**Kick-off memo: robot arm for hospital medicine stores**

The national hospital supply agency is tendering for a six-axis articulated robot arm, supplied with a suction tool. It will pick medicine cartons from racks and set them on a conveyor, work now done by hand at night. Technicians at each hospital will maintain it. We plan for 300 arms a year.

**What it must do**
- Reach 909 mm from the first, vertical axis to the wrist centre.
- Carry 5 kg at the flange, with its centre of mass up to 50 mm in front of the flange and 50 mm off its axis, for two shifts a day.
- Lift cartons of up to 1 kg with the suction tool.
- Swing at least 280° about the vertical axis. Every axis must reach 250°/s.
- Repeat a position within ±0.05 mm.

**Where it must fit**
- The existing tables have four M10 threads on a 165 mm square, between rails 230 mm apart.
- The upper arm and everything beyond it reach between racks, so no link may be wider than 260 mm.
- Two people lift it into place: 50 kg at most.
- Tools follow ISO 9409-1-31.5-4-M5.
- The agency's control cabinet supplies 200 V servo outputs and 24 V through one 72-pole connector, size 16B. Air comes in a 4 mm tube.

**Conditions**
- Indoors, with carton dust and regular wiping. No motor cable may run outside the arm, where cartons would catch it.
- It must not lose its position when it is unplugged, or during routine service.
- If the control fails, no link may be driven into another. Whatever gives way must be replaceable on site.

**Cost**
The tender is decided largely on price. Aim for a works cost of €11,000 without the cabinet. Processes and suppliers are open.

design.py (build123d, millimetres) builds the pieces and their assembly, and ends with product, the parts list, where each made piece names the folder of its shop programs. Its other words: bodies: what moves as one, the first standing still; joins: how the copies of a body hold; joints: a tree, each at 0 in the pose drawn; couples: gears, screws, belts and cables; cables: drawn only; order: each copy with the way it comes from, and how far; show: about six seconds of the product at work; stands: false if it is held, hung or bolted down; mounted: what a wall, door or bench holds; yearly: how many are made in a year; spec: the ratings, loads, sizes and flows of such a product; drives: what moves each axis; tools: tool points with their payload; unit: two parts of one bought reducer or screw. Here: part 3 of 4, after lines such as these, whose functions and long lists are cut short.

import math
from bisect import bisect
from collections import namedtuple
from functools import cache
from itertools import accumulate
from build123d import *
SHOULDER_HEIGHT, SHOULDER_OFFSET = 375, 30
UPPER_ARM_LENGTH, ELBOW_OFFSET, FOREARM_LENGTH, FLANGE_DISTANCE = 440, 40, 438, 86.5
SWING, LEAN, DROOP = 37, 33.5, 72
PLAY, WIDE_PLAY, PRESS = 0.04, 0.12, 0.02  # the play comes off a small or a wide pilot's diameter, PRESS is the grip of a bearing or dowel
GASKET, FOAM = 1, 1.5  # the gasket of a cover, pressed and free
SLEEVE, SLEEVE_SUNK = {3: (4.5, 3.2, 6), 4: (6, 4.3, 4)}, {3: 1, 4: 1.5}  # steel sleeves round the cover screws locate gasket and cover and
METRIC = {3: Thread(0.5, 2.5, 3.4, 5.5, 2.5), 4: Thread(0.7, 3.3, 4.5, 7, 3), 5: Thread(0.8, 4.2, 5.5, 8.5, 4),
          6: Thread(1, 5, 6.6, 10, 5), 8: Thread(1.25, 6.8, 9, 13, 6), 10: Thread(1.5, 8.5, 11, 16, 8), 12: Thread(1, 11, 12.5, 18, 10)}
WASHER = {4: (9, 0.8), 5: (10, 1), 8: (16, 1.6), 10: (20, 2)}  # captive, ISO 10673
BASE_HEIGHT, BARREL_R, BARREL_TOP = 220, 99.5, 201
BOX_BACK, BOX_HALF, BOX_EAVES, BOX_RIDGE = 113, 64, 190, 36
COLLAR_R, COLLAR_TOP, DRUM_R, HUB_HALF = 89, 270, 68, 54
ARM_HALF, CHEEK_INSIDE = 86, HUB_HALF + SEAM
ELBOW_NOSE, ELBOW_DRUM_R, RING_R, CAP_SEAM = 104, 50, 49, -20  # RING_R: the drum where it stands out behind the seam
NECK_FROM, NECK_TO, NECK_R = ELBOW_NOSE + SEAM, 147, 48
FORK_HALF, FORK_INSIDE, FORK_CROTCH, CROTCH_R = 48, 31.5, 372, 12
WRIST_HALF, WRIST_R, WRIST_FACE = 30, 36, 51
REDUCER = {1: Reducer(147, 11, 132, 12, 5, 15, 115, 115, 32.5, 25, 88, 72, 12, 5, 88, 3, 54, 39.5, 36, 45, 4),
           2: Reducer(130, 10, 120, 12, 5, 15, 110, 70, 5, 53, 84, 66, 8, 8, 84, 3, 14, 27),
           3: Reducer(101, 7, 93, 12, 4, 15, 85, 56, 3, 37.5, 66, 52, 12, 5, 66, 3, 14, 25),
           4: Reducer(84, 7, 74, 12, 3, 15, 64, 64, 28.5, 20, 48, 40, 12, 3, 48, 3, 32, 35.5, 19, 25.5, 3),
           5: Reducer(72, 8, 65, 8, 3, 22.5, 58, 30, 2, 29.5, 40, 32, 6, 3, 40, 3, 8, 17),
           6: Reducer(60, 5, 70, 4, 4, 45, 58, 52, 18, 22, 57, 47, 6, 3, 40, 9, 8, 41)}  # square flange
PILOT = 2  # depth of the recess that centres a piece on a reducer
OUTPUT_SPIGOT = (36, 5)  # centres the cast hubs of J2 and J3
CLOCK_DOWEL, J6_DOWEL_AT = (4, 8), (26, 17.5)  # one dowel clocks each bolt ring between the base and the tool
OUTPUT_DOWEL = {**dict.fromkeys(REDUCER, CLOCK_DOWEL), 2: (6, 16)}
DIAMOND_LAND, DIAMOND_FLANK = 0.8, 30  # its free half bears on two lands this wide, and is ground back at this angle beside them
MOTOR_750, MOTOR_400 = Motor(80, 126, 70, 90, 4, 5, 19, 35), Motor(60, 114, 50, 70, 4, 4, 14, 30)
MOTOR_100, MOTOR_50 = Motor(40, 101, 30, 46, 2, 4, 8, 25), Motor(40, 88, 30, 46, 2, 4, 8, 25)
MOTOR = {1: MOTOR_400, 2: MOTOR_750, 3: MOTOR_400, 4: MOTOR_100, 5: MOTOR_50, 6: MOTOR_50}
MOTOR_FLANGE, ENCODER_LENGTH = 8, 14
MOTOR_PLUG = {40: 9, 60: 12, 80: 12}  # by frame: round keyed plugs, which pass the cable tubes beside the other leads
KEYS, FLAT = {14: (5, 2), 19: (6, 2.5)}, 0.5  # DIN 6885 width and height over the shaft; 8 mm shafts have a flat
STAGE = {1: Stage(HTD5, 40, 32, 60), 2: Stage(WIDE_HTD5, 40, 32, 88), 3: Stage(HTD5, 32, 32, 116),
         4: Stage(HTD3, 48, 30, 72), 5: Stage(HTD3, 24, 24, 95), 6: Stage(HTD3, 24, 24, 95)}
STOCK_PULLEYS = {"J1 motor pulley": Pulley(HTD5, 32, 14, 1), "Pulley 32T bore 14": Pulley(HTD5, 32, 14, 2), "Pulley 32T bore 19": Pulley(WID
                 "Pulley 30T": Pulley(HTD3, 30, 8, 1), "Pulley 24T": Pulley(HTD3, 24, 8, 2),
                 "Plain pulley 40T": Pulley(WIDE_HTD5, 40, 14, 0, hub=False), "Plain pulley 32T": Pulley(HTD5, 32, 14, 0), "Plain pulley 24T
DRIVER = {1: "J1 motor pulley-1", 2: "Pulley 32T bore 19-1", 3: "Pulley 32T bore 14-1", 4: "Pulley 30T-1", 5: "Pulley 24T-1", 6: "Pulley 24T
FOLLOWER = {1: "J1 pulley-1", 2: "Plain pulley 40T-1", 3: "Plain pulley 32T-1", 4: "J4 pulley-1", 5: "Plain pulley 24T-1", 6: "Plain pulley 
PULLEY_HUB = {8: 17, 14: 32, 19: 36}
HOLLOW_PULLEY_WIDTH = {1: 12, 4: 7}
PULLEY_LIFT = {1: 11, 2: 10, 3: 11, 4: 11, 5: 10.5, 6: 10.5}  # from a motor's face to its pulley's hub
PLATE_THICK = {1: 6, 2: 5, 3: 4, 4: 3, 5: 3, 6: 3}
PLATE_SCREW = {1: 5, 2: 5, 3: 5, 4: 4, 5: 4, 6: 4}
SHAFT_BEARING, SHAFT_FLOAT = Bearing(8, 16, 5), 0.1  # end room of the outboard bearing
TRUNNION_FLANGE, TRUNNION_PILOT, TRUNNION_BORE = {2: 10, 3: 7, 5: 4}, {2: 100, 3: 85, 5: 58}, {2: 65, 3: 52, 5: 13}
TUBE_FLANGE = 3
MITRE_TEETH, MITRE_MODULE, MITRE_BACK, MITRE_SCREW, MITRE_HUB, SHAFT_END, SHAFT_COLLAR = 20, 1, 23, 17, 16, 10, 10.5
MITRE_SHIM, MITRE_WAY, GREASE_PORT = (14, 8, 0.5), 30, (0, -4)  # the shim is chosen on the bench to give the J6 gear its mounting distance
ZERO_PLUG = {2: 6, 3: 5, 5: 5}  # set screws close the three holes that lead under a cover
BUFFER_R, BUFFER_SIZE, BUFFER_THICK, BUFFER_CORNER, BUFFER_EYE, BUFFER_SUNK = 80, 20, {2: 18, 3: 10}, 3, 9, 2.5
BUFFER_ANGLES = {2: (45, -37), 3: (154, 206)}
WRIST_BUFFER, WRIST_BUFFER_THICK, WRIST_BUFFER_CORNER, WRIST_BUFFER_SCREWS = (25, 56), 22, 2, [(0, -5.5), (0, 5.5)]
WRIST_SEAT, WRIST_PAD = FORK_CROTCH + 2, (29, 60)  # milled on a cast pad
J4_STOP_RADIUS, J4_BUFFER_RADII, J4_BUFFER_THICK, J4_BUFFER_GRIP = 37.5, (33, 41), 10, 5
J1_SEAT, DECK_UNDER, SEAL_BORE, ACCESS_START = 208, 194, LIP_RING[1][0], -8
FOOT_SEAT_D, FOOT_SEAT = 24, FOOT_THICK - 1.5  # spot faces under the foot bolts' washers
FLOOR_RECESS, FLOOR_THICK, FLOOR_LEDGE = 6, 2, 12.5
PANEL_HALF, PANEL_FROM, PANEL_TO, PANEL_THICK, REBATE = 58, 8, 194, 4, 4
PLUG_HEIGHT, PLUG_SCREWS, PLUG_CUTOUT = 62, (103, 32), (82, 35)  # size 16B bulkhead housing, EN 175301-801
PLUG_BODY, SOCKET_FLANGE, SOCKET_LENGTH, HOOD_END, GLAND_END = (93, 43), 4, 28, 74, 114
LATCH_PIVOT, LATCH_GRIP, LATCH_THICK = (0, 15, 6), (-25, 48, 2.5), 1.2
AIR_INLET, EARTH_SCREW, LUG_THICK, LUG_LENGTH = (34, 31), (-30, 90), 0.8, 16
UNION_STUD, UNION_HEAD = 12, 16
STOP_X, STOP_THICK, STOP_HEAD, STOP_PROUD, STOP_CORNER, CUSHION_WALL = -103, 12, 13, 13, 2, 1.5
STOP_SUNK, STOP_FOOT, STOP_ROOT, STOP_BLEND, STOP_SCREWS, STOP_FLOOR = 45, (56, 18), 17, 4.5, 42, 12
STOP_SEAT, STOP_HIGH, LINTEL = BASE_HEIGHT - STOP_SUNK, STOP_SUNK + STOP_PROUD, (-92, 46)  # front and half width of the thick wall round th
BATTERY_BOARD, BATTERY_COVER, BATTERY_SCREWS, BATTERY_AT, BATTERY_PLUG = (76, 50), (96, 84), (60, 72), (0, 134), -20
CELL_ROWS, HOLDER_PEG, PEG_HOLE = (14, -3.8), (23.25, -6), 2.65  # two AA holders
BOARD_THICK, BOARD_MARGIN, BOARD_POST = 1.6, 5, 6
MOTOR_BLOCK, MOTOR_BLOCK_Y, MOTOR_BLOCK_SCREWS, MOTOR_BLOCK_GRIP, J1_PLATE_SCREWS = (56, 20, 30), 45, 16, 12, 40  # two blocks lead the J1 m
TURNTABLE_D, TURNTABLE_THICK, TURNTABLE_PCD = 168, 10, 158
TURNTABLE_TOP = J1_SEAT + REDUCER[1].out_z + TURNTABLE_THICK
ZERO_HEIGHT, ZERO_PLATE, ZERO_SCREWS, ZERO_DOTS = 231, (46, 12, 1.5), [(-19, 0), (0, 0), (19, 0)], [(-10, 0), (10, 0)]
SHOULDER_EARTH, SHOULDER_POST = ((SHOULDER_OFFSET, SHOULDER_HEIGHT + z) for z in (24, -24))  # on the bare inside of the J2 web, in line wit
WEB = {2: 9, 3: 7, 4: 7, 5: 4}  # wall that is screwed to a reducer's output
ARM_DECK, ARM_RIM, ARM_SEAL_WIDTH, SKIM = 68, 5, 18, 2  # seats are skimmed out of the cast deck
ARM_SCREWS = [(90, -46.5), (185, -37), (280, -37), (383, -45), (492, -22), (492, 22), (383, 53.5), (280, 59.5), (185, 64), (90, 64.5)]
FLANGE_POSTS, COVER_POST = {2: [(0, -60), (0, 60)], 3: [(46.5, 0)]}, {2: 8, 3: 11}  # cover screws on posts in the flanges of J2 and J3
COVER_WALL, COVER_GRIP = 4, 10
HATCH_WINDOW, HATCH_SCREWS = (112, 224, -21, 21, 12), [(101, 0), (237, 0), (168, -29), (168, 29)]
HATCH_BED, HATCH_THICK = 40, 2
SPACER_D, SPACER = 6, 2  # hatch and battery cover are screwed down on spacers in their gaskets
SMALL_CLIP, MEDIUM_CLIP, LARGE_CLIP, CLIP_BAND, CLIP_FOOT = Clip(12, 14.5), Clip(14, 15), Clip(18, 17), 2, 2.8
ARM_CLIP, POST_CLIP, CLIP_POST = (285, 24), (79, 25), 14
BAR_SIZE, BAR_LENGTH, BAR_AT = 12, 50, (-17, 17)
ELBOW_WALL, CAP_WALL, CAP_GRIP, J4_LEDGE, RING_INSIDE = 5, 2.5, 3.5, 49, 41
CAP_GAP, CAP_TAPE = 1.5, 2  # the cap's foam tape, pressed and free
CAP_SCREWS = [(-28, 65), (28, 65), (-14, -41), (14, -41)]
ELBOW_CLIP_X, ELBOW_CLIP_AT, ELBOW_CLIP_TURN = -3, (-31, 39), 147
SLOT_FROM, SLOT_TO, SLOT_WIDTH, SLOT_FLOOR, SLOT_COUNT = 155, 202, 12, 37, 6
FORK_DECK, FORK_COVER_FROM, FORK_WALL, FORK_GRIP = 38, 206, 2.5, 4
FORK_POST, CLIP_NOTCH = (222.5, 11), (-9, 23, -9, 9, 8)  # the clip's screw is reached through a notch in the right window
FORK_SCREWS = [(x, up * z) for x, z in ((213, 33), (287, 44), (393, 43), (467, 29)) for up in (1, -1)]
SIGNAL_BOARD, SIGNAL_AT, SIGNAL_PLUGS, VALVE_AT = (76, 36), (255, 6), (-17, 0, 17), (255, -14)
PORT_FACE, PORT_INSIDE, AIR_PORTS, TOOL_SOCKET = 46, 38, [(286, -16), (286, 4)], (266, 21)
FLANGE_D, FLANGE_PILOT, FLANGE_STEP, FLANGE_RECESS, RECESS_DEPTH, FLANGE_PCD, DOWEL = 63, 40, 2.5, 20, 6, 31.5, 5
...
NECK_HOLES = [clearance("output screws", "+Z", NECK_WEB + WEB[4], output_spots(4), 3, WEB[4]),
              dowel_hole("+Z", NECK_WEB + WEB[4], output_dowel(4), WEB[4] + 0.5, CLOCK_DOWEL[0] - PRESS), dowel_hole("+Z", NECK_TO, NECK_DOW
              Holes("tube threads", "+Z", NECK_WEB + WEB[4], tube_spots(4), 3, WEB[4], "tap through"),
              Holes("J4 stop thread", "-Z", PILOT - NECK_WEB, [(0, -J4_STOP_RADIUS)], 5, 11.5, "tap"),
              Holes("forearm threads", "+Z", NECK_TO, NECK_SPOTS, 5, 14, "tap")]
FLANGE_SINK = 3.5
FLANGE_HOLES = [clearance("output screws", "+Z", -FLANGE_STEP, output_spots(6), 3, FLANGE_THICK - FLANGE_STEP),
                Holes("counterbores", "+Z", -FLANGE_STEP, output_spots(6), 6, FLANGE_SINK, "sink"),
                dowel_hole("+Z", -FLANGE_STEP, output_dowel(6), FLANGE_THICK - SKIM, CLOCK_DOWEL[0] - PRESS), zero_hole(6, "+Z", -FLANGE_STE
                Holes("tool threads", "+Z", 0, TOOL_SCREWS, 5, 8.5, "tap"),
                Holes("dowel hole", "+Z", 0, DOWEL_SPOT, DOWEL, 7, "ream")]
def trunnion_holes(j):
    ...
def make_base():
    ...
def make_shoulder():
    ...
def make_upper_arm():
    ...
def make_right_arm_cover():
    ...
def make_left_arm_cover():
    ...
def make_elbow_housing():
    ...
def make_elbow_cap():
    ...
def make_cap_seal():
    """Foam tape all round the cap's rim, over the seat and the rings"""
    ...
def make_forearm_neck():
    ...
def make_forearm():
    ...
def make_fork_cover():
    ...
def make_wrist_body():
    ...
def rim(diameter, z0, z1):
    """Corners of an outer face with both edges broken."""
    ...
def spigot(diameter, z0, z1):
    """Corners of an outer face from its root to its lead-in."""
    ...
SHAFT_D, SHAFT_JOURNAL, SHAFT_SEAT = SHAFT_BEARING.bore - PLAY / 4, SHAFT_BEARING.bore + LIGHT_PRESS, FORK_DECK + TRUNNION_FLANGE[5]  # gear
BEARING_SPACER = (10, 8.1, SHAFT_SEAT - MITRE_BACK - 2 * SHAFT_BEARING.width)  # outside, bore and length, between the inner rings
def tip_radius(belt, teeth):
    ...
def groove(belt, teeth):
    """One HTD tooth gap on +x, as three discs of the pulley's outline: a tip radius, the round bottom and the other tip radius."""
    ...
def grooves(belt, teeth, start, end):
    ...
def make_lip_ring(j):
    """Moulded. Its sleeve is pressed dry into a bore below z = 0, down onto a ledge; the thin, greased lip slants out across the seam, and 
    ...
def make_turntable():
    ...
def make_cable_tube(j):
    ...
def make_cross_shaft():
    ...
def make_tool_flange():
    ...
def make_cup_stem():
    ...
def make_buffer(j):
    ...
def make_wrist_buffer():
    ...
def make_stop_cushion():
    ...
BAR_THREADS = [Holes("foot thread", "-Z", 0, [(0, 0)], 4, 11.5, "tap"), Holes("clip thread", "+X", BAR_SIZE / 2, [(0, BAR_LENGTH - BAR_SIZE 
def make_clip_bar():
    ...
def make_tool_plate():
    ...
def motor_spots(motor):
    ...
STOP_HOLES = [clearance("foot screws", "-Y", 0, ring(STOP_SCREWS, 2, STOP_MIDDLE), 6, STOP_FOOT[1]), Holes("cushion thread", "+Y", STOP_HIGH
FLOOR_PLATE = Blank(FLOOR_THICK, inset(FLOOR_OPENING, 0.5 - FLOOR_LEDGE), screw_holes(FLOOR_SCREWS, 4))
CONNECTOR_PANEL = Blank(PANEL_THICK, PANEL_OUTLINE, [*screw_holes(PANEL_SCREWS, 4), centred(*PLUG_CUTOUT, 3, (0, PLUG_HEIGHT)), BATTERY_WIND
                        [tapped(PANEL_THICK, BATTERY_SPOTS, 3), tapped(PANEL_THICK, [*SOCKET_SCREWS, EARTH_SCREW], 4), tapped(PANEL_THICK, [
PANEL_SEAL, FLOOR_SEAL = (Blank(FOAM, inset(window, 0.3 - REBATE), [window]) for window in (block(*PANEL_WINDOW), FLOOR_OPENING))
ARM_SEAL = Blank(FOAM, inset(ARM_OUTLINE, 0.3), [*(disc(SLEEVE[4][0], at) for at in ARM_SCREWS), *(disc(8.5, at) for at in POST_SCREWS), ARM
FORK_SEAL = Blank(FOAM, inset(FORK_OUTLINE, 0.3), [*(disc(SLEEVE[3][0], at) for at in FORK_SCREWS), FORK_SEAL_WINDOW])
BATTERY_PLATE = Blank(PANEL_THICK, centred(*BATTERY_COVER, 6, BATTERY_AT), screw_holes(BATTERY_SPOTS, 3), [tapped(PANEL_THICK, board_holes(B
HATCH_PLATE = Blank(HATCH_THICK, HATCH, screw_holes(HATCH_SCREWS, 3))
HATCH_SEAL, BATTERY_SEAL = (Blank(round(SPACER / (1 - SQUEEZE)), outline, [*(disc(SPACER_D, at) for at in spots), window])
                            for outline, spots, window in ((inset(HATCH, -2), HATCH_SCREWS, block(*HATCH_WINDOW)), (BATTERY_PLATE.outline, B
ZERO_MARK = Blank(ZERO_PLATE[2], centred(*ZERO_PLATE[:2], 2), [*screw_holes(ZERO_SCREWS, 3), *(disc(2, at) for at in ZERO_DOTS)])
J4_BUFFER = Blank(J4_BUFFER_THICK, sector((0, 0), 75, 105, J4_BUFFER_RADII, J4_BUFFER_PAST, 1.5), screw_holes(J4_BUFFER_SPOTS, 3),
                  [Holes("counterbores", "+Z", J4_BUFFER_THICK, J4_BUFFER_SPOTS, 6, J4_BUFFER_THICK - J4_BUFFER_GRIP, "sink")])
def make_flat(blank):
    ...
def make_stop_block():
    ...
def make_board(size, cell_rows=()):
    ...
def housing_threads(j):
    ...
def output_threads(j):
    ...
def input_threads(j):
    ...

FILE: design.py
def flange_side(j):
    """The side and the level of the face that a reducer's flange is seated on."""
    return ("+Z", REDUCER[j].thick) if j in DECK else ("-Z", 0)


def dowel_seat(side, level, spots, size):
    return Holes("dowel seat", side, level, spots, size[0] - PRESS, size[1] / 2)


def make_reducer_housing(j):
    unit = REDUCER[j]
    end = unit.out_z - unit.proud
    with BuildPart() as housing:
        prism("+Z", centred(unit.od, unit.od, 5) if j == 6 else disc(unit.od), 0, unit.thick)
        turned((0, 0), *spigot(unit.nose - PLAY, 0, -unit.below), (0, -unit.below))
        turned((0, 0), *spigot(unit.body - PLAY, 0, end), (0, end))
        prism("+Z", disc(unit.race + 0.2), 2, unit.out_z, mode=Mode.SUBTRACT)
        prism("+Z", disc((unit.bore + 5 if unit.bore else unit.shaft) + 0.1), -unit.below, 2, mode=Mode.SUBTRACT)
        machine(clearance("flange screws", "-Z", 0, flange_spots(j), unit.screw, unit.thick), dowel_seat(*flange_side(j), flange_dowel(j), CLOCK_DOWEL), *housing_threads(j))
        if j == 6:
            machine(zero_hole(6, "+Z", end))
    return housing.part


def make_reducer_output(j):
    """The flexible cup, with the inner ring of the crossed roller bearing."""
    unit = REDUCER[j]
    cup, floor, bore, back = 0.36 * unit.race, unit.out_z - output_threads(j).depth - 1, unit.bore / 2, unit.out_z - unit.proud + 0.5
    with BuildPart() as output:
        turned((bore, floor), (cup, floor), (cup, 2.1), ((unit.race - PLAY) / 2, 2.1), ((unit.race - PLAY) / 2, back), (bore, back))
        turned((bore, back), *spigot(unit.out_d - PLAY, back, unit.out_z), (bore, unit.out_z))
        if j in (2, 3):
            end = unit.out_z + OUTPUT_SPIGOT[1]
            turned((0, unit.out_z), *spigot(OUTPUT_SPIGOT[0] - PLAY, unit.out_z, end), (0, end))
        machine(output_threads(j), Holes("dowel hole", "+Z", unit.out_z, output_dowel(j), OUTPUT_DOWEL[j][0], OUTPUT_DOWEL[j][1] / 2 + 0.5))
        if j == 6:
            machine(zero_hole(6, "+Z", unit.out_z, unit.proud))
    return output.part


def driving_end(diameter, start, end):
    """A parallel key or a flat on a shaft, toward +x."""
    if diameter in KEYS:
        width, high = KEYS[diameter]
        prism("+X", [(0, start + width / 2 + 1, width / 2), (0, end - width / 2 - 1, width / 2)], 0, diameter / 2 + high)
    else:
        prism("+Z", block(diameter / 2 - FLAT, diameter, -5, 5, 0.5), start, end, mode=Mode.SUBTRACT)


def make_reducer_input(j):
    """The input shaft with its wave generator."""
    unit = REDUCER[j]
    cam, bore, neck = 0.36 * unit.race - 0.05, unit.bore / 2, (unit.bore + 5 if unit.bore else unit.shaft) / 2
    with BuildPart() as shaft:
        turned((bore, -unit.below - 1), (neck, -unit.below - 1), (neck, 2.2), (cam, 2.2), (cam, 10), (bore, 10))
        turned((bore, -unit.below - 0.2), *spigot(unit.shaft - PLAY / 2, -unit.below - 0.2, -unit.reach), (bore, -unit.reach))
        if unit.bore:
            machine(*input_threads(j))
        elif j == 6:  # a shoulder behind the mitre gear's shim takes the teeth's thrust
            shoulder = WRIST_FACE - MITRE_BACK - MITRE_SHIM[2]
            prism("-Z", disc(MITRE_SHIM[0]), unit.below + 0.2, shoulder)
            driving_end(unit.shaft, -unit.reach, -shoulder - 1)
        else:
            driving_end(unit.shaft, -unit.reach, -unit.below - 0.5)
    return shaft.part


MOTOR_SOCKET = {MOTOR_750: "-Z", MOTOR_400: "+X", MOTOR_100: "+Y", MOTOR_50: "-X"}


def socket_point(motor, lead):
    """Where the "power" or the "encoder" lead leaves its plug."""
    side, aside = MOTOR_SOCKET[motor], (MOTOR_PLUG[motor.frame] / 2 + 1) * (1 if lead == "encoder" else -1)
    return spot(side, motor.length, 0, aside) if side == "-Z" else spot(side, motor.frame / 2, aside, ENCODER_LENGTH / 2 - motor.length)


def make_motor_case(motor):
    """Flange, stator, brake, encoder cap, and the two keyed plugs in their sockets."""
    tail, side, plug = ENCODER_LENGTH - motor.length, MOTOR_SOCKET[motor], MOTOR_PLUG[motor.frame]
    with BuildPart() as case:
        prism("+Z", centred(motor.frame, motor.frame, motor.frame / 20), -MOTOR_FLANGE, 0)
        turned((0, 0), *spigot(motor.pilot, 0, 2.5), (0, 2.5))
        with BuildSketch(Plane.XY.offset(0.65 * tail)):
            RegularPolygon(motor.frame / 2, 8, major_radius=False, rotation=22.5)
        extrude(amount=-0.65 * tail - MOTOR_FLANGE)
        prism("+Z", disc(motor.frame - 1), tail, 0.65 * tail)
        prism("+Z", disc(0.7 * motor.frame), 6 * (side == "-Z") - motor.length, tail)
        for lead in ("power", "encoder"):
            turned((0, -ENCODER_LENGTH), *spigot(plug, -ENCODER_LENGTH, 0), (0, 0), at=Plane(socket_point(motor, lead), z_dir=way(side)).location)
        for at in motor_spots(motor):  # room for the screws' heads
            prism("+Z", disc(METRIC[motor.screw].head + 1, at), tail, -MOTOR_FLANGE, mode=Mode.SUBTRACT)
        prism("+Z", disc(motor.shaft + 0.1), tail, 3, mode=Mode.SUBTRACT)
        prism("+Z", disc(motor.frame / 2 + 1), 0.6 * tail - 0.2, -MOTOR_FLANGE - 3.8, mode=Mode.SUBTRACT)
        machine(clearance("flange screws", "+Z", 0, motor_spots(motor), motor.screw, MOTOR_FLANGE))
    return case.part


def make_motor_rotor(motor):
    tail = ENCODER_LENGTH - motor.length
    with BuildPart() as rotor:
        turned((0, tail + 0.2), *spigot(motor.shaft - PLAY / 2, tail + 0.2, motor.reach), (0, motor.reach))
        prism("+Z", disc(motor.frame / 2), 0.6 * tail, -MOTOR_FLANGE - 4)
        driving_end(motor.shaft, 5, motor.reach)
    return rotor.part


def set_thread(bore, hub, z):
    """The radial thread of a set screw, from the hub's outside down to the key or the flat."""
    return Holes("set screw", "+X", hub / 2, [(0, z)], 4 if bore in KEYS else 3, (hub - bore) / 2 - (KEYS[bore][1] if bore in KEYS else -FLAT))


def pulley_thread(pulley):
    """Without a hub, an M3 set screw goes in through the bottom of a tooth gap."""
    belt, teeth, bore, _, hub = pulley
    if hub:
        return set_thread(bore, PULLEY_HUB[bore], belt.hub / 2)
    return set_thread(bore, 2 * groove(belt, teeth)[1][0], belt.hub + belt.rim + belt.face / 2)._replace(d=3)


def make_pulley(sizes):
    """Under a cover, a motor's pulley has two flanges and the driven one none. Deep in the base and the elbow each has one, on opposite sides."""
    belt, teeth, bore, flanges, hub = sizes
    tip = tip_radius(belt, teeth)
    start, end = belt.hub + belt.rim * (flanges > 0), belt.hub + belt.face + belt.rim * (1 if flanges == 2 else 2)
    with BuildPart() as pulley:
        prism("+Z", disc(2 * tip), start, end)
        grooves(belt, teeth, start, end)
        for z in (belt.hub, end)[:flanges]:
            prism("+Z", disc(round(2 * tip) + 4), z, z + belt.rim)
        if hub:
            prism("+Z", disc(PULLEY_HUB[bore]), 0, belt.hub)
        Hole(bore / 2)
        if bore in KEYS:
            prism("+Z", block(0, bore / 2 + KEYS[bore][1] + 0.3, -KEYS[bore][0] / 2, KEYS[bore][0] / 2, 0.2), 0, end + belt.rim, mode=Mode.SUBTRACT)
        machine(pulley_thread(sizes))
    return pulley.part


def belt_run(j):
    """Pitch radii of the driver and the driven pulley, the slope of the straight runs, and their length."""
    belt, driven, driver, _ = STAGE[j]
    r1, r2 = pitch_radius(belt, driver), pitch_radius(belt, driven)
    slope = math.asin((r1 - r2) / centres(j))
    return r1, r2, slope, centres(j) * math.cos(slope)


def make_belt(j):
    """In place round its pulleys: the motor's at the origin, the driven one on +x."""
    belt, span = STAGE[j].belt, centres(j)
    r1, r2, a, run = belt_run(j)
    wrapped = r2 * (math.pi - 2 * a)

    def point(s, h):
        if s < run:
            return (r1 + h) * math.sin(a) + s * math.cos(a), (r1 + h) * math.cos(a) - s * math.sin(a)
        if s < run + wrapped:
            return span + (r2 + h) * math.sin(a + (s - run) / r2), (r2 + h) * math.cos(a + (s - run) / r2)
        s -= run + wrapped
        if s < run:
            return span + (r2 + h) * math.sin(a) - s * math.cos(a), -(r2 + h) * math.cos(a) - s * math.sin(a)
        return (r1 + h) * math.sin(a - (s - run) / r1), -(r1 + h) * math.cos(a - (s - run) / r1)

    def tooth(s):
        r, high, root = belt.tooth
        half, h = 1.01 * (r + root), -belt.land - root
        ahead, behind = (point(s + u * half / math.dist(point(s, h), point(s + u, h)), h) for u in (half, -half))  # a tooth keeps its width where the belt bends
        return [(*ahead, root), (*point(s, r - high - belt.land), -r), (*behind, root)]

    inside = [part for k in range(STAGE[j].teeth, 0, -1) for part in tooth((k - 0.5) * belt.pitch)]
    with BuildPart() as loop:
        prism("+Z", [(0, 0, r1 + belt.back), (span, 0, r2 + belt.back)], -belt.width / 2, belt.width / 2)
        prism("+Z", inside, -belt.width, belt.width, mode=Mode.SUBTRACT)
    return loop.part


MITRE_THREAD = set_thread(8, MITRE_HUB, MITRE_SCREW)


def make_mitre_gear():
    """Apex at the origin; the teeth have the involute of the back cone, with 0.1 of backlash."""
    radius, pressure = MITRE_TEETH * MITRE_MODULE / 2, math.radians(20)
    cone = radius * math.sqrt(2)
    flank = []
    for h in (-1.25, -0.7, 0, 0.5, 1):
        angle = math.acos(min(cone * math.cos(pressure) / (cone + h), 1))
        half = (math.pi / 4 * MITRE_MODULE - 0.025) / cone + math.tan(pressure) - pressure - math.tan(angle) + angle
        flank.append((math.tan(math.pi / 4 + math.atan(h / cone)), half * math.sqrt(2)))
    outline = [(r, math.tau * k / MITRE_TEETH + t) for k in range(MITRE_TEETH) for r, t in [(r, -t) for r, t in flank] + flank[::-1]]
    with BuildPart() as gear:
        loft([Face(Wire.make_polygon([(z * r * math.cos(t), z * r * math.sin(t), z) for r, t in outline])) for z in (6, 13)], ruled=True)
        turned((0, 8.5), (5.5, 8.5), (8, 6), (11.5, 8.5), (7.5, 12.5), (0, 12.5), mode=Mode.INTERSECT)
        prism("+Z", disc(MITRE_HUB), 11.5, MITRE_BACK - 2)
        prism("+Z", disc(SHAFT_COLLAR), MITRE_BACK - 2, MITRE_BACK)
        Hole(4)
        machine(MITRE_THREAD)
    return gear.part


def make_bearing_ring(bearing, outer):
    race, ridge = bearing.bore / 2 + (bearing.od - bearing.bore) / 6 + 0.05 * outer, bearing.width / 12
    track = [(race + rise, share * bearing.width) for rise, share in ((0, 0), (0, 0.4), (ridge, 0.5), (0, 0.6), (0, 1))]
    seat = rim(bearing.od, 0, bearing.width) if outer else [(bearing.bore / 2, 0), (bearing.bore / 2, bearing.width)]
    with BuildPart() as bearing_ring:
        turned(*seat, *track[::-1])
    return bearing_ring.part


def hexagon(across, start, end, mode=Mode.ADD):
    extrude(Face(Wire.make_polygon([(*at, start) for at in ring(across / math.cos(math.pi / 6), 6)])), end - start, dir=(0, 0, 1), mode=mode)


@cache
def make_screw(kind, size, length):
    """A "Cap screw" to ISO 4762, a "Sems screw", which is one with a captive washer, a "Button screw" to ISO 7380 or a "Set screw" to ISO 4026."""
    r, head = size / 2, METRIC[size].head / 2
    across, lift = WASHER[size] if kind == "Sems screw" else (0, 0)
    cap = [(head, lift), (head, lift + 0.9 * size), (head - 0.1 * size, lift + size), (0, lift + size)]
    crown, key = {"Cap screw": (cap, METRIC[size].key), "Sems screw": ([(across / 2, 0), (across / 2, lift), *cap], METRIC[size].key),
                  "Button screw": ([(0.95 * size, 0), (0.95 * size, 0.1 * size), (0.75 * size, 0.36 * size), (0.45 * size, 0.55 * size), (0, 0.55 * size)], r + 0.5),
                  "Set screw": ([(0, 0)], r)}[kind]
    with BuildPart() as screw:
        turned((0, lift - length), (0.76 * r, lift - length), (r, 0.24 * r + lift - length), (r, 0), *crown)
        hexagon(key, crown[-1][1] - 0.45 * size, crown[-1][1], Mode.SUBTRACT)
    return screw.part


def make_foot_bolt():
    with BuildPart() as bolt:
        add(make_screw("Sems screw", 10, 30))
        split(bisect_by=Plane.XY.offset(-FOOT_SEAT))
    return bolt.part


def make_post(size, length, stud):
    with BuildPart() as post:
        hexagon({3: 5.5, 4: 7}[size], 0, length)
        prism("-Z", disc(size), 0, stud)
        machine(post_threads(size, length, stud)[0])
    return post.part


def post_threads(size, length, stud):
    return Holes("thread", "+Z", length, [(0, 0)], size, min(length - 1, 12)), Holes("stud", "+Z", 0, [(0, 0)], size, stud, "male")


def make_spacer(outside, bore, length):
    with BuildPart() as spacer:
        prism("+Z", disc(outside), 0, length)
        Hole(bore / 2)
    return spacer.part


def make_earth_lug():
    with BuildPart() as lug:
        prism("+Z", [(0, 0, 4.25), (0, -9, 1.7)], 0, LUG_THICK)
        prism("-Y", disc(4, (0, 2.2)), 7, LUG_LENGTH)
        Hole(2.15)
    return lug.part


def make_stem_nut():
    with BuildPart() as nut:
        hexagon(16, 0, 5)
        Hole(5)
    return nut.part


def make_diamond_dowel(diameter, length):
    """A round shank below z = 0, and a diamond head above it with its lands on y"""
    r, half, lead, flank = (diameter - PLAY) / 2, length / 2, diameter / 10, math.tan(math.radians(DIAMOND_FLANK))
    waist = DIAMOND_LAND / 2 + flank * math.sqrt(r ** 2 - (DIAMOND_LAND / 2) ** 2)
    with BuildPart() as dowel:
        with BuildSketch():
            Polygon((waist, 0), (0, waist / flank), (-waist, 0), (0, -waist / flank))
        extrude(amount=half)
        turned((0, 0), *spigot(2 * r, 0, half), (0, half), mode=Mode.INTERSECT)
        turned((0, -half), (diameter / 2 - lead, -half), (diameter / 2, lead - half), (diameter / 2, 0), (0, 0))
    return dowel.part


def clip_height(size):
    return size.bore / 2 + CLIP_BAND


def make_clip(size):
    """A rubber-lined P-clip, which its screw draws shut: the screw at the origin, the harness along x at y = -leg."""
    r = clip_height(size)
    with BuildPart() as clip:
        prism("+X", disc(2 * r, (-size.leg, r)), -6, 6)
        prism("+X", block(-size.leg, 6, 0, CLIP_FOOT, 0.4), -6, 6)
        prism("+X", disc(size.bore, (-size.leg, r)), -6, 6, mode=Mode.SUBTRACT)
        Hole(METRIC[4].clear / 2)
    return clip.part


def make_base_socket():
    with BuildPart() as socket:
        prism("+Z", centred(PLUG_SCREWS[0] + 10, PLUG_BODY[1], 4), 0, SOCKET_FLANGE)
        prism("+Z", centred(*PLUG_BODY, 5), SOCKET_FLANGE, SOCKET_LENGTH)
        prism("+Z", centred(*PLUG_CUTOUT, 3), SOCKET_LENGTH - 12, SOCKET_LENGTH, mode=Mode.SUBTRACT)
        for side in ("+X", "-X"):  # the latch lever, shut over the plug's hood
            prism(side, [LATCH_PIVOT, LATCH_GRIP], PLUG_BODY[0] / 2, PLUG_BODY[0] / 2 + LATCH_THICK)
            prism(side, [LATCH_GRIP], 0, PLUG_BODY[0] / 2)
        machine(clearance("screws", "+Z", SOCKET_FLANGE, corners(*PLUG_SCREWS), 4, SOCKET_FLANGE))
    return socket.part


def make_base_plug():
    with BuildPart() as plug:
        prism("+Z", centred(*PLUG_BODY, 5), SOCKET_LENGTH, HOOD_END)
        fillet(plug.faces().sort_by(Axis.Z)[-1].edges(), 4)
        prism("+Z", centred(*PLUG_CUTOUT, 3), SOCKET_LENGTH - 12, SOCKET_LENGTH)
        turned((0, HOOD_END), (20, HOOD_END), (20, GLAND_END - 2), (16, GLAND_END), (0, GLAND_END))
        hexagon(44, HOOD_END + 1, HOOD_END + 8)
        hexagon(46, GLAND_END - 16, GLAND_END - 3)
    return plug.part


def stud(size, length):
    return Holes("stud", "+Z", 0, [(0, 0)], size, length, "male")


def make_bulkhead_union():
    """It takes a 4 mm tube at each end."""
    with BuildPart() as union:
        hexagon(14, 0, 5)
        turned((0, -UNION_STUD), (6, -UNION_STUD), (6, 1), (4.8, 1), (4.8, 13), (3.5, 13), (3.5, 14.5), (4.8, 14.5), (4.8, UNION_HEAD), (0, UNION_HEAD))
        Hole(1.25)
    return union.part


def make_elbow_fitting():
    with BuildPart() as fitting:
        hexagon(9, 0, 3)
        turned((0, -5), (3, -5), (3, 1), (4, 1), (4, FITTING_HIGH), (0, FITTING_HIGH))
        prism("+X", disc(9, (0, FITTING_HIGH)), -5, 16)
        prism("+X", disc(2.5, (0, FITTING_HIGH)), -2, 16, mode=Mode.SUBTRACT)
        prism("+Z", disc(2.4), -5, FITTING_HIGH, mode=Mode.SUBTRACT)
    return fitting.part


def make_tool_socket():
    with BuildPart() as socket:
        hexagon(17, 0, 3)
        turned((0, -10), (6, -10), (6, 1), (7.5, 1), (7.5, 7), (5, 7), (5, 4), (0, 4))
    return socket.part


def make_valve():
    with BuildPart() as valve:
        prism("+Z", centred(74, 16, 5), 0, 3)
        prism("-Z", centred(40, 20, 2), 0, 24)
        machine(clearance("screws", "+Z", 3, VALVE_SCREWS, 3, 3))
    return valve.part


FILTER_THREADS = [Holes("port", side, FILTER[1] / 2, [(0, FILTER_PORT)], 6, 6) for side in ("+Y", "-Y")]


def make_vacuum_filter():
    with BuildPart() as unit:
        prism("+Z", centred(*FILTER[:2], 3, (FILTER_X, 0)), 0, FILTER[2])
        chamfer(unit.faces().sort_by(Axis.Z)[-1].edges(), 1)
        machine(clearance("screws", "+Z", FILTER[2], FILTER_SCREWS, 3, FILTER[2]), *FILTER_THREADS, Holes("passage", "+Y", FILTER[1] / 2, [(0, FILTER_PORT)], 3, FILTER[1]))
    return unit.part


def make_inline_unit(diameter, length):
    """The ejector or the tube union: a sleeve with a release collar at each end."""
    with BuildPart() as unit:
        turned((2, 0), (4, 0), (4, 1.5), (3, 1.5), (3, 3), *rim(diameter, 3, length - 3), (3, length - 3), (3, length - 1.5), (4, length - 1.5), (4, length), (2, length))
    return unit.part


def make_suction_cup():
    with BuildPart() as cup:
        turned((1.5, -6), (3, -6), (3, 0), (7.5, 0), (7.5, 10), (12, 14), (12, 16), (9, 18), (15, 22), (15, 24), (11, 27), (16.5, CUP_HIGH - 1), (16.5, CUP_HIGH),
               (15, CUP_HIGH), (8.5, 27), (12.5, 23), (6, 18), (6, 12), (1.5, 12))
    return cup.part


# ---------------------------------------------------------------- frames of the links
BASE = Rot(0, 0, 180)
SHOULDER = BASE * Rot(0, 0, SWING)
ARM = SHOULDER * Pos(SHOULDER_OFFSET, 0, SHOULDER_HEIGHT) * Rot(0, LEAN - 90, 0)
ELBOW = ARM * Pos(UPPER_ARM_LENGTH, 0, 0) * Rot(0, 90 - LEAN + DROOP, 0)
FOREARM = ELBOW * Pos(0, 0, ELBOW_OFFSET)
WRIST = FOREARM * Pos(FOREARM_LENGTH, 0, 0) * Rot(0, 90 - DROOP, 0)
ROLL = Rot(0, 0, SWING - 90)
TOOL = WRIST * facing("+X", FLANGE_DISTANCE) * ROLL
PANEL = BASE * view("-X", BOX_BACK + PANEL_THICK).location  # z runs from the panel's outside into the base
PLUG = PANEL * facing("-Z", 0, 0, PLUG_HEIGHT)
BATTERY = PANEL * Pos(0, 0, -SPACER - PANEL_THICK)
LUG = PANEL * Pos(*EARTH_SCREW, PANEL_THICK) * Rot(0, 0, 90)
SHOULDER_LUG = SHOULDER * facing("-Y", WEB[2] - OUTPUT_LEVEL[2], *SHOULDER_EARTH)
FLOOR = BASE * Pos(0, 0, FLOOR_RECESS - FLOOR_THICK)
VALVE = FOREARM * facing("-Y", FORK_DECK, *VALVE_AT)
J1_PLATE = J1_SEAT - REDUCER[1].below - MOTOR_BLOCK[2] - PLATE_THICK[1]
STOP = BASE * facing("+X", STOP_X - STOP_THICK / 2, 0, STOP_SEAT)
BUFFERS = {j: [ARM * facing("-Y", CHEEK_INSIDE, *at, inward=True) * Rot(0, 0, -angle) for at, angle in zip(BUFFER_SPOTS[j], angles)] for j, angles in BUFFER_ANGLES.items()}
CLIP_BAR = BASE * facing("-Z", -J1_PLATE, *BAR_AT)
CLIP_POSTS = [SHOULDER * facing("-Y", WEB[2] - OUTPUT_LEVEL[2], *SHOULDER_POST), ARM * facing("-Y", ARM_DECK, *POST_CLIP), FOREARM * facing("-Y", -FORK_INSIDE, *FORK_POST)]
BASE_CLIP = CLIP_BAR * facing("+X", BAR_SIZE / 2, 0, BAR_LENGTH - BAR_SIZE / 2) * Rot(0, 0, 90)
SHOULDER_CLIP, FORK_CLIP = CLIP_POSTS[0] * Pos(0, 0, CLIP_POST) * Rot(0, 0, -90), CLIP_POSTS[2] * Pos(0, 0, CLIP_POST)
ARM_CLIPS = [CLIP_POSTS[1] * Pos(0, 0, CLIP_POST), ARM * facing("-Y", ARM_DECK, *ARM_CLIP)]
ELBOW_CLIP = ELBOW * facing("-X", -ELBOW_CLIP_X, *ELBOW_CLIP_AT) * Rot(0, 0, ELBOW_CLIP_TURN)
FILTER_PLACE = TOOL * Pos(0, 0, TOOL_THICK)


def point(frame, *local):
    return (frame * Pos(*local)).position


def heading(frame, side):
    return point(frame, way(side)) - frame.position


def aimed(origin, x, z):
    return Plane(origin, x, z).location


def on_side(frame, j, at=(0, 0)):
    return frame * facing("+Y", DECK[j] + REDUCER[j].thick, *at, inward=True)


AXES = range(1, 7)
LINKS = ["base", "shoulder", "upper arm", "elbow", "forearm", "wrist", "tool"]
CARRIER = {1: "base", 2: "upper arm", 3: "upper arm", 4: "elbow", 5: "forearm", 6: "forearm"}  # of each motor
HOUSING = {1: BASE * Pos(0, 0, J1_SEAT), 2: on_side(ARM, 2), 3: on_side(ARM, 3, AXIS_AT[3]), 4: FOREARM * facing("+X", ELBOW_NOSE),
           5: on_side(FOREARM, 5, AXIS_AT[5]), 6: WRIST * facing("+X", WRIST_FACE)}
OUTPUT = {1: SHOULDER * Pos(0, 0, J1_SEAT), 2: on_side(SHOULDER, 2, J2_CENTRE), 3: on_side(ELBOW, 3), 4: HOUSING[4], 5: on_side(WRIST, 5), 6: HOUSING[6] * ROLL}
PLATE = {1: BASE * facing("+Z", J1_PLATE, *MOTOR_AT[1]), 2: ARM * facing("+Y", ARM_DECK, *MOTOR_AT[2]), 3: ARM * facing("+Y", ARM_DECK, *MOTOR_AT[3]) * Rot(0, 0, 180),
         4: ELBOW * facing("+X", J4_LEDGE - PLATE_THICK[4], *MOTOR_AT[4]), 5: FOREARM * facing("+Y", FORK_DECK, *MOTOR_AT[5]), 6: FOREARM * facing("-Y", FORK_DECK, *MOTOR_AT[6])}
TRUNNION = {j: frame * facing("-Y", DECK[j], *AXIS_AT[j], inward=True) for j, frame in ((2, ARM), (3, ARM), (5, FOREARM))}
SUPPORT_PLACE = {j: TRUNNION[j] * Pos(0, 0, DECK[j] - HUB[j]) for j in TRUNNION}
SHAFT_BEARINGS = [FOREARM * facing("-Y", y, *AXIS_AT[5]) for y in (MITRE_BACK, SHAFT_SEAT - SHAFT_BEARING.width)]


def belt_frames(j):
    """The belt's frame, and those of the motor's shaft and the driven shaft, turned so that the grooves meet the belt's teeth."""
    belt, (r1, r2, slope, run), axis = STAGE[j].belt, belt_run(j), heading(PLATE[j], "+Z")
    apart = HOUSING[min(j, 5)].position - PLATE[j].position
    frame = aimed(PLATE[j].position, apart - axis * apart.dot(axis), axis)
    return (frame * Pos(0, 0, PULLEY_LIFT[j] + belt.hub + belt.rim + belt.face / 2), frame * Rot(0, 0, 90 - math.degrees(slope - belt.pitch / 2 / r1)),
            frame * Pos(centres(j), 0, 0) * Rot(0, 0, 90 - math.degrees(slope + (belt.pitch / 2 - run) % belt.pitch / r2)))


BELT, ROTOR, DRIVEN = ({j: belt_frames(j)[k] for j in AXES} for k in range(3))
DRIVER_PULLEY, DRIVEN_PULLEY = ({j: frames[j] * Pos(0, 0, PULLEY_LIFT[j]) for j in AXES} for frames in (ROTOR, DRIVEN))
CROSS_SHAFT = DRIVEN[6] * Pos(0, 0, -FORK_DECK)
MESH = math.atan2(*(heading(CROSS_SHAFT, "+X").dot(heading(WRIST, side)) for side in ("+Z", "+X"))) + math.pi / MITRE_TEETH
MITRE = aimed(WRIST.position, heading(WRIST, "-Y") * math.cos(MESH) + heading(WRIST, "+Z") * math.sin(MESH), heading(WRIST, "+X"))
INPUT = {j: aimed(HOUSING[j].position, heading(MITRE if j == 6 else DRIVEN[j], "+X"), heading(HOUSING[j], "+Z")) for j in AXES}

# ---------------------------------------------------------------- screws
# Cap and sems screws are class 12.9. Screws and standoffs go in with medium thread locker, which also seals the through threads;
# the earth screws and those of the three ABS covers go in dry, and the latter bear on their steel sleeves
Screws = namedtuple("Screws", "kind size length body places")


def fasten(body, frame, features, name, grip, length, kind="Cap screw", side=None):
    """A screw for each of the threads of that name, through a grip."""
    sets = [f for f in features if f.name == name and side in (None, f.side)]
    return Screws(kind, sets[0].d, length, body, [frame * facing(f.side, f.level + grip, *at) for f in sets for at in f.spots])


def screws_at(body, places, size, grip, length):
    return Screws("Cap screw", size, length, body, [place * Pos(0, 0, grip) for place in places])


def set_screw(body, frame, thread):
    length = 4 if thread.d == 3 else 6
    return fasten(body, frame, [thread], thread.name, length - thread.depth, length, "Set screw")


MOTOR_BLOCKS = [HOUSING[1] * facing("-Z", REDUCER[1].below, 0, hand * MOTOR_BLOCK_Y) for hand in (1, -1)]
COVER_POSTS = {j: [ARM * facing(side, ARM_HALF - COVER_POST[j], *at) for side in ("+Y", "-Y") for at in moved(spots, AXIS_AT[j])] for j, spots in FLANGE_POSTS.items()}
BATTERY_POSTS = [BATTERY * Pos(*at, PANEL_THICK) for at in board_holes(BATTERY_BOARD, BATTERY_AT)]
BATTERY_SPACERS = [PANEL * facing("-Z", 0, *at) for at in BATTERY_SPOTS]
HATCH_SPACERS = [ARM * facing("-Z", HATCH_BED, *at) for at in HATCH_SCREWS]
ARM_SLEEVES = [ARM * facing(side, ARM_SEAT - SLEEVE_SUNK[4], *at) for side in ("+Y", "-Y") for at in ARM_SCREWS]
BUFFER_SLEEVES = [FOREARM * facing("+X", WRIST_SEAT, *at) for at in WRIST_BUFFER_SCREWS]
FORK_SLEEVES = [FOREARM * facing(side, FORK_SEAT - SLEEVE_SUNK[3], *at) for side in ("+Y", "-Y") for at in FORK_SCREWS]
CAP_SLEEVES = [ELBOW * facing("-X", -CAP_SEAM - SLEEVE_SUNK[3], *at) for at in CAP_SCREWS]
SIGNAL_POSTS = [FOREARM * facing("+Y", FORK_DECK, *at) for at in board_holes(SIGNAL_BOARD, SIGNAL_AT)]
FLANGE_SEAT = {1: ("base", BASE, BASE_FEATURES, "+Z", 20), 2: ("upper arm", ARM, UPPER_ARM_FEATURES, "+Y", 20), 3: ("upper arm", ARM, UPPER_ARM_FEATURES, "+Y", 16),
               4: ("elbow", ELBOW, ELBOW_FEATURES, "+X", 16), 5: ("forearm", FOREARM, FOREARM_FEATURES, "+Y", 14), 6: ("wrist", WRIST, WRIST_FEATURES, "+X", 12)}
OUTPUT_GRIP = {1: ("shoulder", TURNTABLE_THICK, 20), 2: ("shoulder", WEB[2], 25, "Sems screw"), 3: ("elbow", WEB[3], 16, "Sems screw"),
               4: ("forearm", WEB[4], 12), 5: ("wrist", WEB[5], 10), 6: ("tool", FLANGE_THICK - FLANGE_STEP - FLANGE_SINK, 12)}
PLATE_SEAT = {2: (ARM, UPPER_ARM_FEATURES, 16), 3: (ARM, UPPER_ARM_FEATURES, 16), 4: (ELBOW, ELBOW_FEATURES, 10), 5: (FOREARM, FOREARM_FEATURES, 10), 6: (FOREARM, FOREARM_FEATURES, 10)}
SCREWS = {
    **{f"J{j} flange": fasten(body, frame, features, f"J{j} flange threads", REDUCER[j].thick, length, side=side) for j, (body, frame, features, side, length) in FLANGE_SEAT.items()},
    **{f"J{j} output": fasten(body, OUTPUT[j], [output_threads(j)], "output threads", *screw) for j, (body, *screw) in OUTPUT_GRIP.items()},
    **{f"J{j} trunnion": fasten(*FLANGE_SEAT[j][:3], f"J{j} flange threads", TRUNNION_FLANGE[j], length, side="-Y") for j, length in ((2, 20), (3, 16), (5, 10))},
    **{f"J{j} motor": screws_at(CARRIER[j], [PLATE[j] * facing("-Z", 0, *at) for at in motor_spots(MOTOR[j])], MOTOR[j].screw, MOTOR_FLANGE, 14 if j < 3 else 12) for j in AXES},

    **{f"J{j} plate": fasten(CARRIER[j], frame, features, f"J{j} plate threads", PLATE_THICK[j], length, "Sems screw") for j, (frame, features, length) in PLATE_SEAT.items()},
    **{f"J{j} driver": set_screw(f"J{j} rotor", DRIVER_PULLEY[j], pulley_thread(STOCK_PULLEYS[DRIVER[j][:-2]])) for j in AXES},
    **{f"J{j} driven": set_screw("cross shaft" if j == 6 else f"J{j} input", DRIVEN_PULLEY[j], pulley_thread(STOCK_PULLEYS[FOLLOWER[j][:-2]])) for j in (2, 3, 5, 6)},
    **{f"J{j} driven": fasten(f"J{j} input", INPUT[j], input_threads(j), "input threads", HOLLOW_PULLEY_WIDTH[j] - PILOT, length) for j, length in ((1, 16), (4, 10))},
    **{f"arm cover {side}": screws_at("upper arm", [ARM * facing(side, ARM_HALF, *at) for at in ARM_SCREWS], 4, COVER_GRIP, 20) for side in ("+Y", "-Y")},
    **{f"arm cover posts {side}": screws_at("upper arm", [ARM * facing(side, ARM_HALF, *at) for at in POST_SCREWS], 4, COVER_GRIP, 16) for side in ("+Y", "-Y")},
    **{f"fork cover {side}": fasten("forearm", FOREARM, FOREARM_FEATURES, "cover threads", GASKET + FORK_GRIP, 12, side=side) for side in ("+Y", "-Y")},
    "J1 blocks": fasten("base", HOUSING[1], housing_threads(1), "block threads", MOTOR_BLOCK_GRIP, 20),
    "J1 plate": Screws("Sems screw", PLATE_SCREW[1], 16, "base", [PLATE[1] * facing("-Z", 0, *at) for at in PLATE_SLOTS[1]]),
    "J1 tube": fasten("shoulder", OUTPUT[1] * Pos(0, 0, REDUCER[1].out_z), TURNTABLE_HOLES, "tube threads", TUBE_FLANGE, 10),
    "J4 tube": fasten("forearm", FOREARM * facing("+X", 0), NECK_HOLES, "tube threads", TUBE_FLANGE, 8),
    "shoulder": fasten("shoulder", SHOULDER, SHOULDER_FEATURES, "turntable threads", TURNTABLE_THICK + PILOT, 20),
    "zero plate": fasten("shoulder", SHOULDER, SHOULDER_FEATURES, "zero plate threads", ZERO_PLATE[2], 6, "Button screw"),
    "stop": fasten("base", BASE, BASE_FEATURES, "stop threads", STOP_FOOT[1], 30),
    "cushion": fasten("base", STOP, STOP_HOLES, "cushion thread", 0, 12, "Sems screw"),
    **{f"J{j} buffers": Screws("Button screw", 4, length, "upper arm", [place * Pos(0, 0, BUFFER_THICK[j] - BUFFER_SUNK) for place in BUFFERS[j]]) for j, length in ((2, 25), (3, 16))},
    "J5 buffer": fasten("forearm", FOREARM, FOREARM_FEATURES, "buffer threads", SLEEVE[4][2], 10, "Sems screw"),
    "floor": fasten("base", BASE, BASE_FEATURES, "floor threads", FLOOR_THICK, 8, "Button screw"),
    "panel": fasten("base", BASE, BASE_FEATURES, "panel threads", PANEL_THICK, 10),
    "socket": screws_at("base", [PLUG * Pos(*at) for at in corners(*PLUG_SCREWS)], 4, SOCKET_FLANGE, 8),
    **{f"{body} earth": Screws("Button screw", 4, 6, body, [lug * Pos(0, 0, LUG_THICK)]) for body, lug in (("base", LUG), ("shoulder", SHOULDER_LUG))},
    "battery cover": Screws("Button screw", 3, 10, "base", [place * Pos(0, 0, SPACER + PANEL_THICK) for place in BATTERY_SPACERS]),
    "battery board": screws_at("base", BATTERY_POSTS, 3, BOARD_POST + BOARD_THICK, 6),
    "signal board": screws_at("forearm", SIGNAL_POSTS, 3, BOARD_POST + BOARD_THICK, 6),
    "hatch": fasten("upper arm", ARM, UPPER_ARM_FEATURES, "hatch threads", SPACER + HATCH_THICK, 10, "Button screw"),
    **{f"{body} clips": screws_at(body, places, 4, CLIP_FOOT, 8) for body, places in zip(LINKS, ([BASE_CLIP], [SHOULDER_CLIP], ARM_CLIPS, [ELBOW_CLIP], [FORK_CLIP]))},
    "clip bar": fasten("base", CLIP_BAR, BAR_THREADS, "foot thread", PLATE_THICK[1], 16),
    "cap": fasten("elbow", ELBOW, ELBOW_FEATURES, "cap threads", CAP_GAP + CAP_GRIP, 12),
    "grease plug": fasten("wrist", WRIST, WRIST_FEATURES, "grease port", -1, 5, "Set screw"),
    **{f"J{j} zero plug": fasten(CARRIER[j], frame, features, f"J{j} plug thread", 0, ZERO_PLUG[j], "Set screw")
       for j, frame, features in ((2, TRUNNION[2], trunnion_holes(2)), (3, ARM, UPPER_ARM_FEATURES), (5, FOREARM, FOREARM_FEATURES))},
    "neck": fasten("forearm", FOREARM * facing("+X", 0), NECK_HOLES, "forearm threads", SLOT_FROM - NECK_TO, 20),
    "J4 buffer": fasten("elbow", ELBOW, ELBOW_FEATURES, "J4 buffer threads", REDUCER[4].thick + J4_BUFFER_GRIP, 20),
    "J4 stop": fasten("forearm", FOREARM * facing("+X", 0), NECK_HOLES, "J4 stop thread", 0, 10),
    "valve": fasten("forearm", FOREARM, FOREARM_FEATURES, "valve threads", 3, 8),
    "cross gear": set_screw("cross shaft", CROSS_SHAFT, MITRE_THREAD),
    "J6 gear": set_screw("J6 input", MITRE, MITRE_THREAD),
    "tool": fasten("tool", TOOL, FLANGE_HOLES, "tool threads", TOOL_THICK - 5, 10),
    "filter": fasten("tool", TOOL, TOOL_PLATE_FEATURES, "filter threads", FILTER[2], 40)}


def screw_name(screws):
    return f"{screws.kind} M{screws.size}x{screws.length}"


def screws_of(piece):
    return [place * make_screw(*screws[:3]) for screws in SCREWS.values() if screw_name(screws) == piece for place in screws.places]


def copies(piece, count, first=1):
    return [f"{piece}-{first + k}" for k in range(count)]


def screw_copies(name):
    before = list(SCREWS.values())[:list(SCREWS).index(name)]
    return copies(screw_name(SCREWS[name]), len(SCREWS[name].places), 1 + sum(len(other.places) for other in before if other[:3] == SCREWS[name][:3]))


def radial(side, level, at):
    """A frame on that side, with its z outward and its x away from the axis."""
    return aimed(spot(side, level, *at), spot(side, 0, *at), way(side))


# Each bolt ring is centred by its pilot and clocked by a diamond dowel, whose lands stand across the radius, so that the two do not fight.
# The dowel is pressed into its host by a keyed punch that stops on the face, and its head slides into the other piece.
# No reducer's output is a host: the press would load its crossed roller bearing.
Dowel = namedtuple("Dowel", "host size place")
ON_OUTPUT = {1: "Turntable-1", 2: "Shoulder-1", 3: "Elbow housing-1", 4: "Forearm neck-1", 5: "Wrist body-1", 6: "Tool flange-1"}
DOWELS = {**{f"J{j} flange": Dowel(f"J{j} reducer housing-1", CLOCK_DOWEL, HOUSING[j] * radial(*flange_side(j), *flange_dowel(j))) for j in AXES},
          **{f"J{j} output": Dowel(ON_OUTPUT[j], OUTPUT_DOWEL[j], OUTPUT[j] * radial("-Z", -REDUCER[j].out_z, *output_dowel(j))) for j in AXES},
          "shoulder": Dowel("Turntable-1", CLOCK_DOWEL, SHOULDER * radial("+Z", TURNTABLE_TOP, *TURNTABLE_DOWEL)),
          "neck": Dowel("Forearm neck-1", CLOCK_DOWEL, FOREARM * radial("+X", NECK_TO, *NECK_DOWEL))}
DOWEL_COPY = {name: "Dowel {}x{}-{}".format(*dowel.size, sum(other.size == dowel.size for other in list(DOWELS.values())[:k + 1])) for k, (name, dowel) in enumerate(DOWELS.items())}


def dowels_of(wanted):
    dowel = make_diamond_dowel(*wanted)
    return [place * dowel for _, size, place in DOWELS.values() if size == wanted]


# ---------------------------------------------------------------- air line outside the forearm
EJECTOR = FOREARM * Pos(302, 3, 69) * Rot(0, 73, 0)
UNION = FOREARM * Pos(371, 3, 94) * Rot(0, 52, 0)
EJECTOR_SIZE, UNION_SIZE = (10, 54), (9, 30)
FILTER_ELBOWS = [FILTER_PLACE * facing("+Y", FILTER[1] / 2, 0, FILTER_PORT) * Rot(0, 0, 180), FILTER_PLACE * facing("-Y", FILTER[1] / 2, 0, FILTER_PORT)]
STEM_ELBOW = TOOL * facing("-Z", -STEM_TOP, STEM_OFFSET, 0) * Rot(0, 0, 110)
POSTS = {"Cover post": (4, COVER_POST[2], 8), "Long cover post": (4, COVER_POST[3], 6), "Clip post": (4, CLIP_POST, 6), "Board post": (3, BOARD_POST, 4)}

if __name__ == "__main__":
    spacer, fork_cover, gear, nut = make_spacer(SPACER_D, 3.2, SPACER), make_fork_cover(), make_mitre_gear(), make_stem_nut()
    union, elbow_fitting, wrist_belt = make_bulkhead_union(), make_elbow_fitting(), make_belt(5)
    pulleys = {name: make_pulley(sizes) for name, sizes in STOCK_PULLEYS.items()}
    posts = {name: make_post(*sizes) for name, sizes in POSTS.items()}
    sleeves = {screw: make_spacer(*sizes) for screw, sizes in SLEEVE.items()}
    assembly = Compound(children=[
        BASE * make_base(),  # Base-1
        *[BASE * Pos(*at, FOOT_SEAT) * make_foot_bolt() for at in FOOT_SPOTS],  # Foot bolt
        FLOOR * make_flat(FLOOR_PLATE),  # Floor plate-1
        FLOOR * Pos(0, 0, FLOOR_THICK) * make_flat(FLOOR_SEAL),  # Floor gasket-1
        PANEL * make_flat(CONNECTOR_PANEL),  # Connector panel-1
        PANEL * Pos(0, 0, PANEL_THICK) * make_flat(PANEL_SEAL),  # Panel gasket-1
        *[place * make_earth_lug() for place in (LUG, SHOULDER_LUG)],  # Earth lug
        PLUG * make_base_socket(),  # Base socket-1
        PLUG * make_base_plug(),  # Base plug-1
        *[place * union for place in (PANEL * facing("-Z", 0, *AIR_INLET), *(FOREARM * Pos(*at, PORT_FACE) for at in AIR_PORTS))],  # Bulkhead union
        STOP * make_stop_block(),  # Stop block-1
        BASE * Pos(STOP_X, 0, BASE_HEIGHT) * make_stop_cushion(),  # Stop cushion-1
        BATTERY * make_flat(BATTERY_PLATE),  # Battery cover-1
        BATTERY * Pos(0, 0, PANEL_THICK) * make_flat(BATTERY_SEAL),  # Battery gasket-1
        *[place * spacer for place in BATTERY_SPACERS + HATCH_SPACERS],  # Spacer
        BATTERY * Pos(*BATTERY_AT, PANEL_THICK + BOARD_POST) * make_board(BATTERY_BOARD, CELL_ROWS),  # Battery board-1
        BASE * Pos(0, 0, BASE_HEIGHT) * make_lip_ring(1),  # J1 lip ring-1
        SHOULDER * Pos(0, 0, TURNTABLE_TOP - TURNTABLE_THICK) * make_turntable(),  # Turntable-1
        SHOULDER * Pos(0, 0, TURNTABLE_TOP) * make_cable_tube(1),  # J1 cable tube-1
        SHOULDER * make_shoulder(),  # Shoulder-1
        SHOULDER * facing("+Y", COLLAR_R + 0.5, 0, ZERO_HEIGHT) * make_flat(ZERO_MARK),  # Zero plate-1
        ARM * make_upper_arm(),  # Upper arm-1
        ARM * facing("+Y", ARM_HALF) * make_left_arm_cover(),  # Left arm cover-1
        ARM * facing("-Y", ARM_HALF) * make_right_arm_cover(),  # Right arm cover-1
        *[ARM * view("-Y", level).location * make_flat(ARM_SEAL) for level in (-ARM_SEAT - FOAM, ARM_SEAT)],  # Arm gasket
        *[place * sleeves[4] for place in ARM_SLEEVES + BUFFER_SLEEVES],  # Sleeve M4
        ARM * facing("-Z", HATCH_BED + SPACER, inward=True) * make_flat(HATCH_SEAL),  # Hatch gasket-1
        ARM * facing("-Z", HATCH_BED + SPACER) * make_flat(HATCH_PLATE),  # Hatch-1
        *[place * make_buffer(2) for place in BUFFERS[2]],  # Buffer
        *[place * make_buffer(3) for place in BUFFERS[3]],  # Elbow buffer
        HOUSING[4] * Pos(0, 0, REDUCER[4].thick) * make_flat(J4_BUFFER),  # J4 buffer-1
        *[place * make_clip(LARGE_CLIP) for place in (BASE_CLIP, SHOULDER_CLIP, ARM_CLIPS[0])],  # Large clip
        *[place * make_clip(MEDIUM_CLIP) for place in (ARM_CLIPS[1], ELBOW_CLIP)],  # Medium clip
        FORK_CLIP * make_clip(SMALL_CLIP),  # Small clip-1
        CLIP_BAR * make_clip_bar(),  # Clip bar-1
        *[place * posts["Clip post"] for place in CLIP_POSTS],  # Clip post
        ELBOW * make_elbow_housing(),  # Elbow housing-1
        ELBOW * make_elbow_cap(),  # Elbow cap-1
        ELBOW * make_cap_seal(),  # Cap seal-1
        FOREARM * facing("+X", 0) * make_forearm_neck(),  # Forearm neck-1
        FOREARM * facing("-X", -NECK_FROM) * make_lip_ring(4),  # J4 lip ring-1
        FOREARM * facing("+X", NECK_WEB + WEB[4]) * make_cable_tube(4),  # J4 cable tube-1
        FOREARM * make_forearm(),  # Forearm-1
        FOREARM * make_wrist_buffer(),  # Wrist buffer-1
        *[FOREARM * facing(side, FORK_HALF) * fork_cover for side in ("+Y", "-Y")],  # Fork cover
        *[FOREARM * facing(side, FORK_SEAT) * make_flat(FORK_SEAL) for side in ("+Y", "-Y")],  # Fork gasket
        *[place * sleeves[3] for place in FORK_SLEEVES + CAP_SLEEVES],  # Sleeve M3
        FOREARM * facing("+Y", FORK_DECK + BOARD_POST + BOARD_THICK, *SIGNAL_AT, inward=True) * Rot(0, 0, 180) * make_board(SIGNAL_BOARD),  # Signal board-1
        VALVE * make_valve(),  # Valve-1
        FOREARM * Pos(*TOOL_SOCKET, PORT_FACE) * make_tool_socket(),  # Tool socket-1
        EJECTOR * make_inline_unit(*EJECTOR_SIZE),  # Ejector-1
        UNION * make_inline_unit(*UNION_SIZE),  # Tube union-1
        WRIST * make_wrist_body(),  # Wrist body-1
        CROSS_SHAFT * make_cross_shaft(),  # Cross shaft-1
        *[place * gear for place in (CROSS_SHAFT, MITRE)],  # Mitre gear
        MITRE * Pos(0, 0, MITRE_BACK) * make_spacer(*MITRE_SHIM),  # Mitre shim-1
        *[place * make_bearing_ring(SHAFT_BEARING, True) for place in SHAFT_BEARINGS],  # Shaft bearing outer
        *[place * make_bearing_ring(SHAFT_BEARING, False) for place in SHAFT_BEARINGS],  # Shaft bearing inner
        SHAFT_BEARINGS[0] * Pos(0, 0, SHAFT_BEARING.width) * make_spacer(*BEARING_SPACER),  # Bearing spacer-1
        TOOL * make_tool_flange(),  # Tool flange-1
        TOOL * radial("-Z", 0, *DOWEL_SPOT) * make_diamond_dowel(*TOOL_DOWEL),  # Dowel-1
        *dowels_of(CLOCK_DOWEL),  # Dowel 4x8
        *dowels_of(OUTPUT_DOWEL[2]),  # Dowel 6x16
        TOOL * make_tool_plate(),  # Tool plate-1
        TOOL * Pos(STEM_OFFSET, 0, 0) * make_cup_stem(),  # Cup stem-1
        *[TOOL * Pos(STEM_OFFSET, 0, -PILOT - z) * nut for z in (5, 10)],  # Stem nut
        TOOL * Pos(STEM_OFFSET, 0, STEM_END) * make_suction_cup(),  # Suction cup-1
        FILTER_PLACE * make_vacuum_filter(),  # Vacuum filter-1
        *[place * elbow_fitting for place in (*FILTER_ELBOWS, STEM_ELBOW)],  # Elbow fitting
        HOUSING[1] * make_reducer_housing(1),  # J1 reducer housing-1
        OUTPUT[1] * make_reducer_output(1),  # J1 reducer output-1
        INPUT[1] * make_reducer_input(1),  # J1 reducer input-1
        HOUSING[2] * make_reducer_housing(2),  # J2 reducer housing-1
        OUTPUT[2] * make_reducer_output(2),  # J2 reducer output-1
        INPUT[2] * make_reducer_input(2),  # J2 reducer input-1
        HOUSING[3] * make_reducer_housing(3),  # J3 reducer housing-1
        OUTPUT[3] * make_reducer_output(3),  # J3 reducer output-1
        INPUT[3] * make_reducer_input(3),  # J3 reducer input-1
        HOUSING[4] * make_reducer_housing(4),  # J4 reducer housing-1
        OUTPUT[4] * make_reducer_output(4),  # J4 reducer output-1
        INPUT[4] * make_reducer_input(4),  # J4 reducer input-1
        HOUSING[5] * make_reducer_housing(5),  # J5 reducer housing-1
        OUTPUT[5] * make_reducer_output(5),  # J5 reducer output-1
        INPUT[5] * make_reducer_input(5),  # J5 reducer input-1
        HOUSING[6] * make_reducer_housing(6),  # J6 reducer housing-1
        OUTPUT[6] * make_reducer_output(6),  # J6 reducer output-1
        INPUT[6] * make_reducer_input(6),  # J6 reducer input-1
        PLATE[2] * make_motor_case(MOTOR_750),  # Servo 750 W case-1
        ROTOR[2] * make_motor_rotor(MOTOR_750),  # Servo 750 W rotor-1
        *[PLATE[j] * make_motor_case(MOTOR_400) for j in (1, 3)],  # Servo 400 W case
